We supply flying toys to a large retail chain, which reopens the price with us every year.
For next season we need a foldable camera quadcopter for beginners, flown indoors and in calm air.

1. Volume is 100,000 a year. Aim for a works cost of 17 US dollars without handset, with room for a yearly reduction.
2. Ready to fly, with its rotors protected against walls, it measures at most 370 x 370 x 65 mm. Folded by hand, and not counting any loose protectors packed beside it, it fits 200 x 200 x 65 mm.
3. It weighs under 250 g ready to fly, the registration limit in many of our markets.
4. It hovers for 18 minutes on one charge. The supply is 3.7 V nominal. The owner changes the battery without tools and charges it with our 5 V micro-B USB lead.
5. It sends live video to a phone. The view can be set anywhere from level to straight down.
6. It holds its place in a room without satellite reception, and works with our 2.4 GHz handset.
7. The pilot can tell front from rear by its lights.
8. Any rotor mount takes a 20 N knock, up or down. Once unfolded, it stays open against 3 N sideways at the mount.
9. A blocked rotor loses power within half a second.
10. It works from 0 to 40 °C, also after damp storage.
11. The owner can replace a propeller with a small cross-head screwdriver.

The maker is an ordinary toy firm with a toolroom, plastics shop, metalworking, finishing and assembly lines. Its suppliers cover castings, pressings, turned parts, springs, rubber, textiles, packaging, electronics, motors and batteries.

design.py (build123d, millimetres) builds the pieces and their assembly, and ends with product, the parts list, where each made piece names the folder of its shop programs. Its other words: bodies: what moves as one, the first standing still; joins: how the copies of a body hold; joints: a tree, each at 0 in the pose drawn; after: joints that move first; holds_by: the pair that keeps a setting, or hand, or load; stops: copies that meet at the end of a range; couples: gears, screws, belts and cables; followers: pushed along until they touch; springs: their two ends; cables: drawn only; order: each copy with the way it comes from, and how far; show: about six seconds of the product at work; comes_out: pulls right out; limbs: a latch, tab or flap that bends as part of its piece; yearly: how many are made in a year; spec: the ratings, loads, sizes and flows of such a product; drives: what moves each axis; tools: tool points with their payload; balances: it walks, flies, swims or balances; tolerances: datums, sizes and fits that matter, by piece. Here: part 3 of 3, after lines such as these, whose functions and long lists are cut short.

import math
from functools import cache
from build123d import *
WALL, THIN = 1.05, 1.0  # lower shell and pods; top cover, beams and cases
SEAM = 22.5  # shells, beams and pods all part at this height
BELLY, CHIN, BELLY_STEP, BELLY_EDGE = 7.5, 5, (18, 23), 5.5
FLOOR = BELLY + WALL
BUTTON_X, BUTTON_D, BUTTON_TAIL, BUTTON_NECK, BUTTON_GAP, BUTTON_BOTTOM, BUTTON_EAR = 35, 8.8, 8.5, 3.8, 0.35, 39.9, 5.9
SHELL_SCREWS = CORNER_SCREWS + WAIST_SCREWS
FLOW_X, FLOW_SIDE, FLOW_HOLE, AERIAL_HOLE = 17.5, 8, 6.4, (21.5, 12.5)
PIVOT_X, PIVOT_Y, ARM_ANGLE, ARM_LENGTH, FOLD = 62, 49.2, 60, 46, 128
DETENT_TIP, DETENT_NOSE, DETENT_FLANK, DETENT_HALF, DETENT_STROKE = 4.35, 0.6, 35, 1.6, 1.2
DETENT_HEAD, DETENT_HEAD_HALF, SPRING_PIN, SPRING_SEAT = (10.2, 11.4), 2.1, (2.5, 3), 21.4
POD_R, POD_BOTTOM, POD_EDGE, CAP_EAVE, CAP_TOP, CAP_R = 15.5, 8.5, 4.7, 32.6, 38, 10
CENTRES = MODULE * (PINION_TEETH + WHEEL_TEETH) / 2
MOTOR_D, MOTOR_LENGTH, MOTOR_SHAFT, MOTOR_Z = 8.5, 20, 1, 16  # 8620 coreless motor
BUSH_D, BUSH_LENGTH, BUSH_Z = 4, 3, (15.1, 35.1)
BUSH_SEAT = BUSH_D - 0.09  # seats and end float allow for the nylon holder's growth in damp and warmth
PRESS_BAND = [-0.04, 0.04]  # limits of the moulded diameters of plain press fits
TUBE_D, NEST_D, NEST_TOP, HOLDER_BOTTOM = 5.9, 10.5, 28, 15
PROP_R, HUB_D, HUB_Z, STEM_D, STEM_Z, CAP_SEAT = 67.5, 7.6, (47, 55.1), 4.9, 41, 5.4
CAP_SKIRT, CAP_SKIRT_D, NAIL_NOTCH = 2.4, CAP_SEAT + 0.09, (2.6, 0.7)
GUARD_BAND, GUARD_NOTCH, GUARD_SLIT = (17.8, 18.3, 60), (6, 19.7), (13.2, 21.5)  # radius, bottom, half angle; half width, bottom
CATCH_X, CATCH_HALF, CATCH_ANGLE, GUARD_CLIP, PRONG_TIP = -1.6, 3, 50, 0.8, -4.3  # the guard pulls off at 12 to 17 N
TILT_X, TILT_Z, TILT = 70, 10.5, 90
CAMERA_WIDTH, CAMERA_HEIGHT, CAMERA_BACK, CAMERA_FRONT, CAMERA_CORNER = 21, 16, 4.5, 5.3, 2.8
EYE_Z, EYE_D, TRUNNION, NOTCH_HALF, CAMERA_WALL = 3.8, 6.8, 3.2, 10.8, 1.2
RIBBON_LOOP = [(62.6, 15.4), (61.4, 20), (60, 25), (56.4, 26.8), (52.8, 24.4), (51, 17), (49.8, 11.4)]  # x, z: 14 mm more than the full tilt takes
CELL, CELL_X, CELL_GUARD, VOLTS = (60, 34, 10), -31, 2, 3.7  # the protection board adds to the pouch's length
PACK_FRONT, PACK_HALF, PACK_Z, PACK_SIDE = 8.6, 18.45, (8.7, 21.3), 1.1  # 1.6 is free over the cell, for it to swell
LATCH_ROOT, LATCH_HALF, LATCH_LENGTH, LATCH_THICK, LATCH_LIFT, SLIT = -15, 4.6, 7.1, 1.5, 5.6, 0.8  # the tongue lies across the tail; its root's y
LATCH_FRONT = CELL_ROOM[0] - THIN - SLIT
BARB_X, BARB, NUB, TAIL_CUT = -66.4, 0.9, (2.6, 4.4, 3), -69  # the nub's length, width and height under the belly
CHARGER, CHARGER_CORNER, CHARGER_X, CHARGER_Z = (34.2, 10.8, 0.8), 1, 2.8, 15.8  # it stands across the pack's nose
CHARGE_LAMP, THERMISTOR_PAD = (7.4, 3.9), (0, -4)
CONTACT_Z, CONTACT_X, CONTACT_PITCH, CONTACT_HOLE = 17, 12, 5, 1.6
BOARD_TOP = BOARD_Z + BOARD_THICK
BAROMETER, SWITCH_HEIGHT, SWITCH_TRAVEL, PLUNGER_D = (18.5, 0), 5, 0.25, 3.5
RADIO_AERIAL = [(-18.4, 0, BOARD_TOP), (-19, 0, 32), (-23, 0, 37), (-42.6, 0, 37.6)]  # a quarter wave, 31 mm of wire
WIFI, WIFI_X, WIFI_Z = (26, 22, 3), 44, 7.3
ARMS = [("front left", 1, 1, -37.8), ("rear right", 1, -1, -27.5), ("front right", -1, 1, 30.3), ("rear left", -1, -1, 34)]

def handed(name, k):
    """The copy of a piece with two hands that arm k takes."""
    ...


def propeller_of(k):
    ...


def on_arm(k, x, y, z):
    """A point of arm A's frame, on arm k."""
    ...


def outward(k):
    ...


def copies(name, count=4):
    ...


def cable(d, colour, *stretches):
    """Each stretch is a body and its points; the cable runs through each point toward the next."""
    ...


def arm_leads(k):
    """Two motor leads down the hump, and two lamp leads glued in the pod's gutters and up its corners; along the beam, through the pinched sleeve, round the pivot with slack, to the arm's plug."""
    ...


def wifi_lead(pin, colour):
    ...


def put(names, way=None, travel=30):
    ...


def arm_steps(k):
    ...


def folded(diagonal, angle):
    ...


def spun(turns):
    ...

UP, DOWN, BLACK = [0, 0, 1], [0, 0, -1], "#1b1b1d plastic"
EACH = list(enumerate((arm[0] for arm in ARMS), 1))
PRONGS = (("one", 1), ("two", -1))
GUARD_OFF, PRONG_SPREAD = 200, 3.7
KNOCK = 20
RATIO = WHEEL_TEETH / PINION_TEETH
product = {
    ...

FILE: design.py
    "joints": [
        *({"name": f"{name} fold", "type": "hinge", "on": "body", "moves": f"{name} arm", "at": on_arm(k, 0, 0, SEAM), "axis": [0, 0, ARMS[k - 1][1]], "range": [0, FOLD], "after": {f"{name} guard off": GUARD_OFF},
           "holds_by": [f"Detent plunger-{k}", "Lower shell-1"]} for k, name in EACH),
        *({"name": f"{name} detent", "type": "slide", "on": f"{name} arm", "moves": f"{name} plunger", "at": on_arm(k, DETENT_HEAD[0], 0, SEAM), "axis": outward(k), "range": [0, DETENT_STROKE]} for k, name in EACH),
        *({"name": f"{name} rotor", "type": "hinge", "on": f"{name} arm", "moves": f"{name} propeller", "at": on_arm(k, ARM_LENGTH, 0, CAP_TOP), "axis": [0, 0, -ARMS[k - 1][1]]} for k, name in EACH),
        *({"name": f"{name} motor", "type": "hinge", "on": f"{name} arm", "moves": f"{name} pinion", "at": on_arm(k, ARM_LENGTH - CENTRES, 0, MOTOR_Z), "axis": [0, 0, -ARMS[k - 1][1]]} for k, name in EACH),
        *({"name": f"{name} guard off", "type": "slide", "on": f"{name} arm", "moves": f"{name} guard", "at": on_arm(k, ARM_LENGTH + POD_R, 0, SEAM - 2), "axis": outward(k), "range": [0, GUARD_OFF], "comes_out": True, "after": {f"{name} guard prong {side}": PRONG_SPREAD for side, _ in PRONGS}} for k, name in EACH),
        {"name": "camera tilt", "type": "hinge", "on": "body", "moves": "camera", "at": [TILT_X, 0, TILT_Z], "axis": [0, 1, 0], "range": [0, TILT], "holds_by": ["Friction ring-1", "Chin cover-1"]},
        {"name": "battery out", "type": "slide", "on": "body", "moves": "battery", "at": [CELL_X, 0, CONTACT_Z], "axis": [-1, 0, 0], "range": [0, 85], "comes_out": True,
         "after": {"battery latch": LATCH_LIFT}, "holds_by": ["Battery case-1", "Lower shell-1"]},
        # The switch's own dome pushes the button back
        {"name": "power button", "type": "slide", "on": "body", "moves": "button", "at": [BUTTON_X, 0, BOARD_TOP + SWITCH_HEIGHT], "axis": DOWN, "range": [0, SWITCH_TRAVEL], "holds_by": "hand"},
    ],
    "stops": [
        *({"joint": f"{name} fold", "at": at, "between": [handed("Arm", k), "Lower shell-1"]} for k, name in EACH for at in (0, FOLD)),
        {"joint": "camera tilt", "at": 0, "between": ["Camera back-1", "Chin cover-1"]},
        {"joint": "camera tilt", "at": TILT, "between": ["Camera face-1", "Chin cover-1"]},
        {"joint": "battery out", "at": 0, "between": ["Battery case-1", "Lower shell-1"]},
    ],
    "couples": [{"follows": f"{name} motor", "drive": f"{name} rotor", "ratio": -RATIO, "between": [f"Pinion-{k}", f"Main gear-{k}"]} for k, name in EACH],
    "limbs": [
        {"name": "battery latch", "of": "Battery case-1", "box": [[LATCH_FRONT - LATCH_LENGTH - 0.1, LATCH_ROOT, BELLY - NUB[2] - 0.1], [LATCH_FRONT + 0.1, LATCH_HALF + 0.2, PACK_Z[0] + LATCH_THICK + 0.1]],
         "at": [BARB_X, LATCH_ROOT, PACK_Z[0] + LATCH_THICK / 2], "axis": [1, 0, 0], "range": [0, LATCH_LIFT]},
        *({"name": f"{name} guard prong {side}", "of": f"Guard-{k}", "box": [[PRONG_TIP - 0.2, min(s, 6 * s), GUARD_NOTCH[1]], [POD_R - 4.2, max(s, 6 * s), SEAM]],
           "at": on_arm(k, ARM_LENGTH + POD_R - 4.2, ARMS[k - 1][1] * s * (TUBE_D / 2 + 1.4), SEAM - 2), "axis": [0, 0, -s], "range": [0, PRONG_SPREAD]} for k, name in EACH for side, s in PRONGS),
    ],
    "followers": [{"joint": f"{name} detent", "between": [f"Detent plunger-{k}", "Lower shell-1"], "toward": -1} for k, name in EACH],
    "springs": [{"copy": f"Detent spring-{k}", "from": [f"{name} arm", on_arm(k, SPRING_SEAT, 0, SEAM)], "to": [f"{name} plunger", on_arm(k, DETENT_HEAD[1], 0, SEAM)]} for k, name in EACH],
    # 0.63 mN m an ampere, 0.37 ohm with its leads, 5.3 to 1 at 88%; 45 milliohm more in cell, protection and contacts. Hover at 188 g: 5800 rpm and 2.1 A a motor, for 12 minutes.
    # Full power, at the 3 A limit: 7100 rpm and 1.5 times the weight on a full cell, 1.25 times at half charge; below 3.6 V unloaded U1 lands
    "drives": [{"joint": f"{name} rotor", "by": [f"Motor-{k}", f"Motor shaft-{k}"], "rated": 0.0055, "peak": 0.008, "speed": 7100 * 6} for k, name in EACH],
    "tools": [{"on": "Nose camera-1", "at": [TILT_X + CAMERA_FRONT, 0, TILT_Z + EYE_Z], "payload_kg": 0}],
    "balances": True,
    "tolerances": {
        "Motor holder": {"features": [{"at": [0, 0, z + BUSH_LENGTH / 2], "d": BUSH_SEAT, "size": PRESS_BAND} for z in BUSH_Z]},
        "Hub cap": {"features": [{"at": [0, 0, -CAP_SKIRT / 2], "d": CAP_SKIRT_D, "size": PRESS_BAND}]},
        **{f"Propeller {hand}": {"features": [{"at": [0, 0, HUB_Z[1] - CAP_SKIRT / 2], "d": CAP_SEAT, "size": PRESS_BAND}]} for hand in ("CW", "CCW")},
    },
    # Rails: VBAT, 3.7 V from the cell through its protection, socket and blade header J1, 12.4 A at most; +3V0 from U5, 40 mA, for controller U1,
    # motion sensor U2, barometer U3 and radio U4 with its wire aerial; WIFI, 3.7 V through Q7, 0.35 A.
    # Motors: Q1 to Q4 (15 A each) with D1 to D4 (3 A), pins 1 and 2 of J2 to J5. U1 reads the shunts R21 to R24 and holds each motor to 3 A, which is the plugs' rating;
    # a motor that takes 3 A at under half duty for 0.3 s is blocked, and all four are stopped. Lamps: Q5 (red) and Q6 (blue), pins 3 and 4 of the same plugs.
    # Wi-Fi module: supply (from 3.0 V), ground and serial on J6; it feeds both cameras 2.8 V by their ribbons. SW1 wakes U1, or stops all four motors and puts it to sleep.
    # The cell's protection board is the fuse. The pack is charged outside, through its own USB socket and charge board, which reads the cell's thermistor; handset and USB lead are left out
    "cables": [
        *(lead for k, _ in EACH for lead in arm_leads(k)),
        *(wifi_lead(pin, colour) for pin, colour in enumerate(("red", "black", "yellow"))),
        *(cable(1.6, colour, ("battery", (CELL_X + CELL[0] / 2 + CELL_GUARD, y, CONTACT_Z), (CHARGER_X, y, CONTACT_Z))) for y, colour in ((CONTACT_PITCH / 2, "red"), (-CONTACT_PITCH / 2, "black"))),
        cable(0.6, "white", ("battery", *((x, THERMISTOR_PAD[0], CHARGER_Z + THERMISTOR_PAD[1]) for x in (CELL_X + CELL[0] / 2 + CELL_GUARD, CHARGER_X)))),
        cable(0.2, "orange", ("camera", (TILT_X + 0.3, 0, TILT_Z + EYE_Z), (TILT_X - CAMERA_BACK, 0, TILT_Z + EYE_Z)),
              ("body", *((x, 0, z) for x, z in RIBBON_LOOP), (WIFI_X + 7.3, 0, WIFI_Z + 1.9), (WIFI_X + 9, 0, WIFI_Z + 1.6))),
        cable(0.2, "orange", ("body", (FLOW_X + 2, 0, CHIN + WALL + 4), (21, 0, 13.4), (24, 0, 15), (30, 0, 15), (36, 0, 13), (WIFI_X - 7.5, 0, WIFI_Z + 2), (WIFI_X - 9, 0, WIFI_Z + 1.6))),
        cable(0.9, "white", ("body", (WIFI_X - 6, 6.5, WIFI_Z + 2), (36, 6.5, 13.5), (29, 8, 15.8), (23, 11.5, 15), (*AERIAL_HOLE, FLOOR + 2), (*AERIAL_HOLE, CHIN + 0.6), (19, 13.6, 4.6), (13, 11.5, 5.8), (9, 5, 6.6))),
        cable(0.6, "black", ("body", *RADIO_AERIAL)),
    ],
    "order": [
        *(step for k, _ in EACH for step in arm_steps(k)),
        {"group": "camera", "steps": [put("Camera face-1"), put("Nose camera-1", [-1, 0, 0], 12), put("Camera back-1", [-1, 0, 0], 12),
                                      put("Friction ring-1", [0, 1, 0], 5), put("Friction ring-2", [0, -1, 0], 5)]},
        {"group": "chin", "steps": [put("Chin cover-1"), put("Wi-Fi module-1", UP), put("@camera", UP)]},
        {"group": "board", "steps": [put("Flight board-1"), put([*copies("Arm socket"), "Wi-Fi socket-1", "Barometer collar-1"], UP, 12), put("Barometer foam-1", UP, 12),
                                     put(["Power switch-1", "Switch plunger-1"], UP, 12), put("Battery plug-1", DOWN, 12)]},
        {"group": "charger", "steps": [put("Charge board-1"), put(["Battery socket-1", "USB socket-1"], [1, 0, 0], 8)]},
        {"group": "battery", "steps": [put("Battery case-1"), put("Cell-1", UP, 20), put("@charger", UP, 20), put("Battery lid-1", UP, 10)]},
        put("Lower shell-1"), put("Flow camera-1", UP), put("@chin", DOWN), put(copies("Chin screw"), DOWN),
        *(put(f"@arm {k}", UP) for k, _ in EACH),
        put([handed("Hinge cover", k) for k, _ in EACH], UP, 15), put(copies("Pivot screw"), DOWN),
        put("Deck-1", UP), put(copies("Deck screw"), UP), put("@board", UP), put(copies("Board screw"), UP),
        put([*copies("Arm plug"), "Wi-Fi plug-1", "Power button-1"], UP, 12), put("Top cover-1", UP), put(copies("Shell screw", len(SHELL_SCREWS)), DOWN),
        put([propeller_of(k) for k, _ in EACH], UP, 15), put(copies("Propeller screw"), UP, 12), put(copies("Hub cap"), UP, 8),
        *(put(f"Guard-{k}", outward(k), 25) for k, _ in EACH),
        put("@battery", [-1, 0, 0], 90),
    ],
    "show": [
        {"move": {"power button": SWITCH_TRAVEL}, "seconds": 0.3}, {"move": {"power button": 0}, "light": True, "seconds": 0.3},
        {"move": spun(4), "seconds": 1.5, "steady": True},
        {"move": {**spun(8), "camera tilt": TILT}, "seconds": 1.5, "steady": True},
        {"move": {"camera tilt": 0, **folded(1, 70)}, "seconds": 0.9},
        {"move": folded(1, 0), "seconds": 0.7},
        {"move": folded(-1, 70), "seconds": 0.7},
        {"move": folded(-1, 0), "seconds": 0.7},
    ],
    "spec": {"size": [330, 330, 65], "grams": 164, "volts": VOLTS, "run_hours": 0.3,
             "loads": [{"on": handed("Arm", k), "newtons": KNOCK, "way": way, "at": on_arm(k, ARM_LENGTH, 0, POD_BOTTOM)} for k, way in ((1, UP), (4, DOWN))]},
}
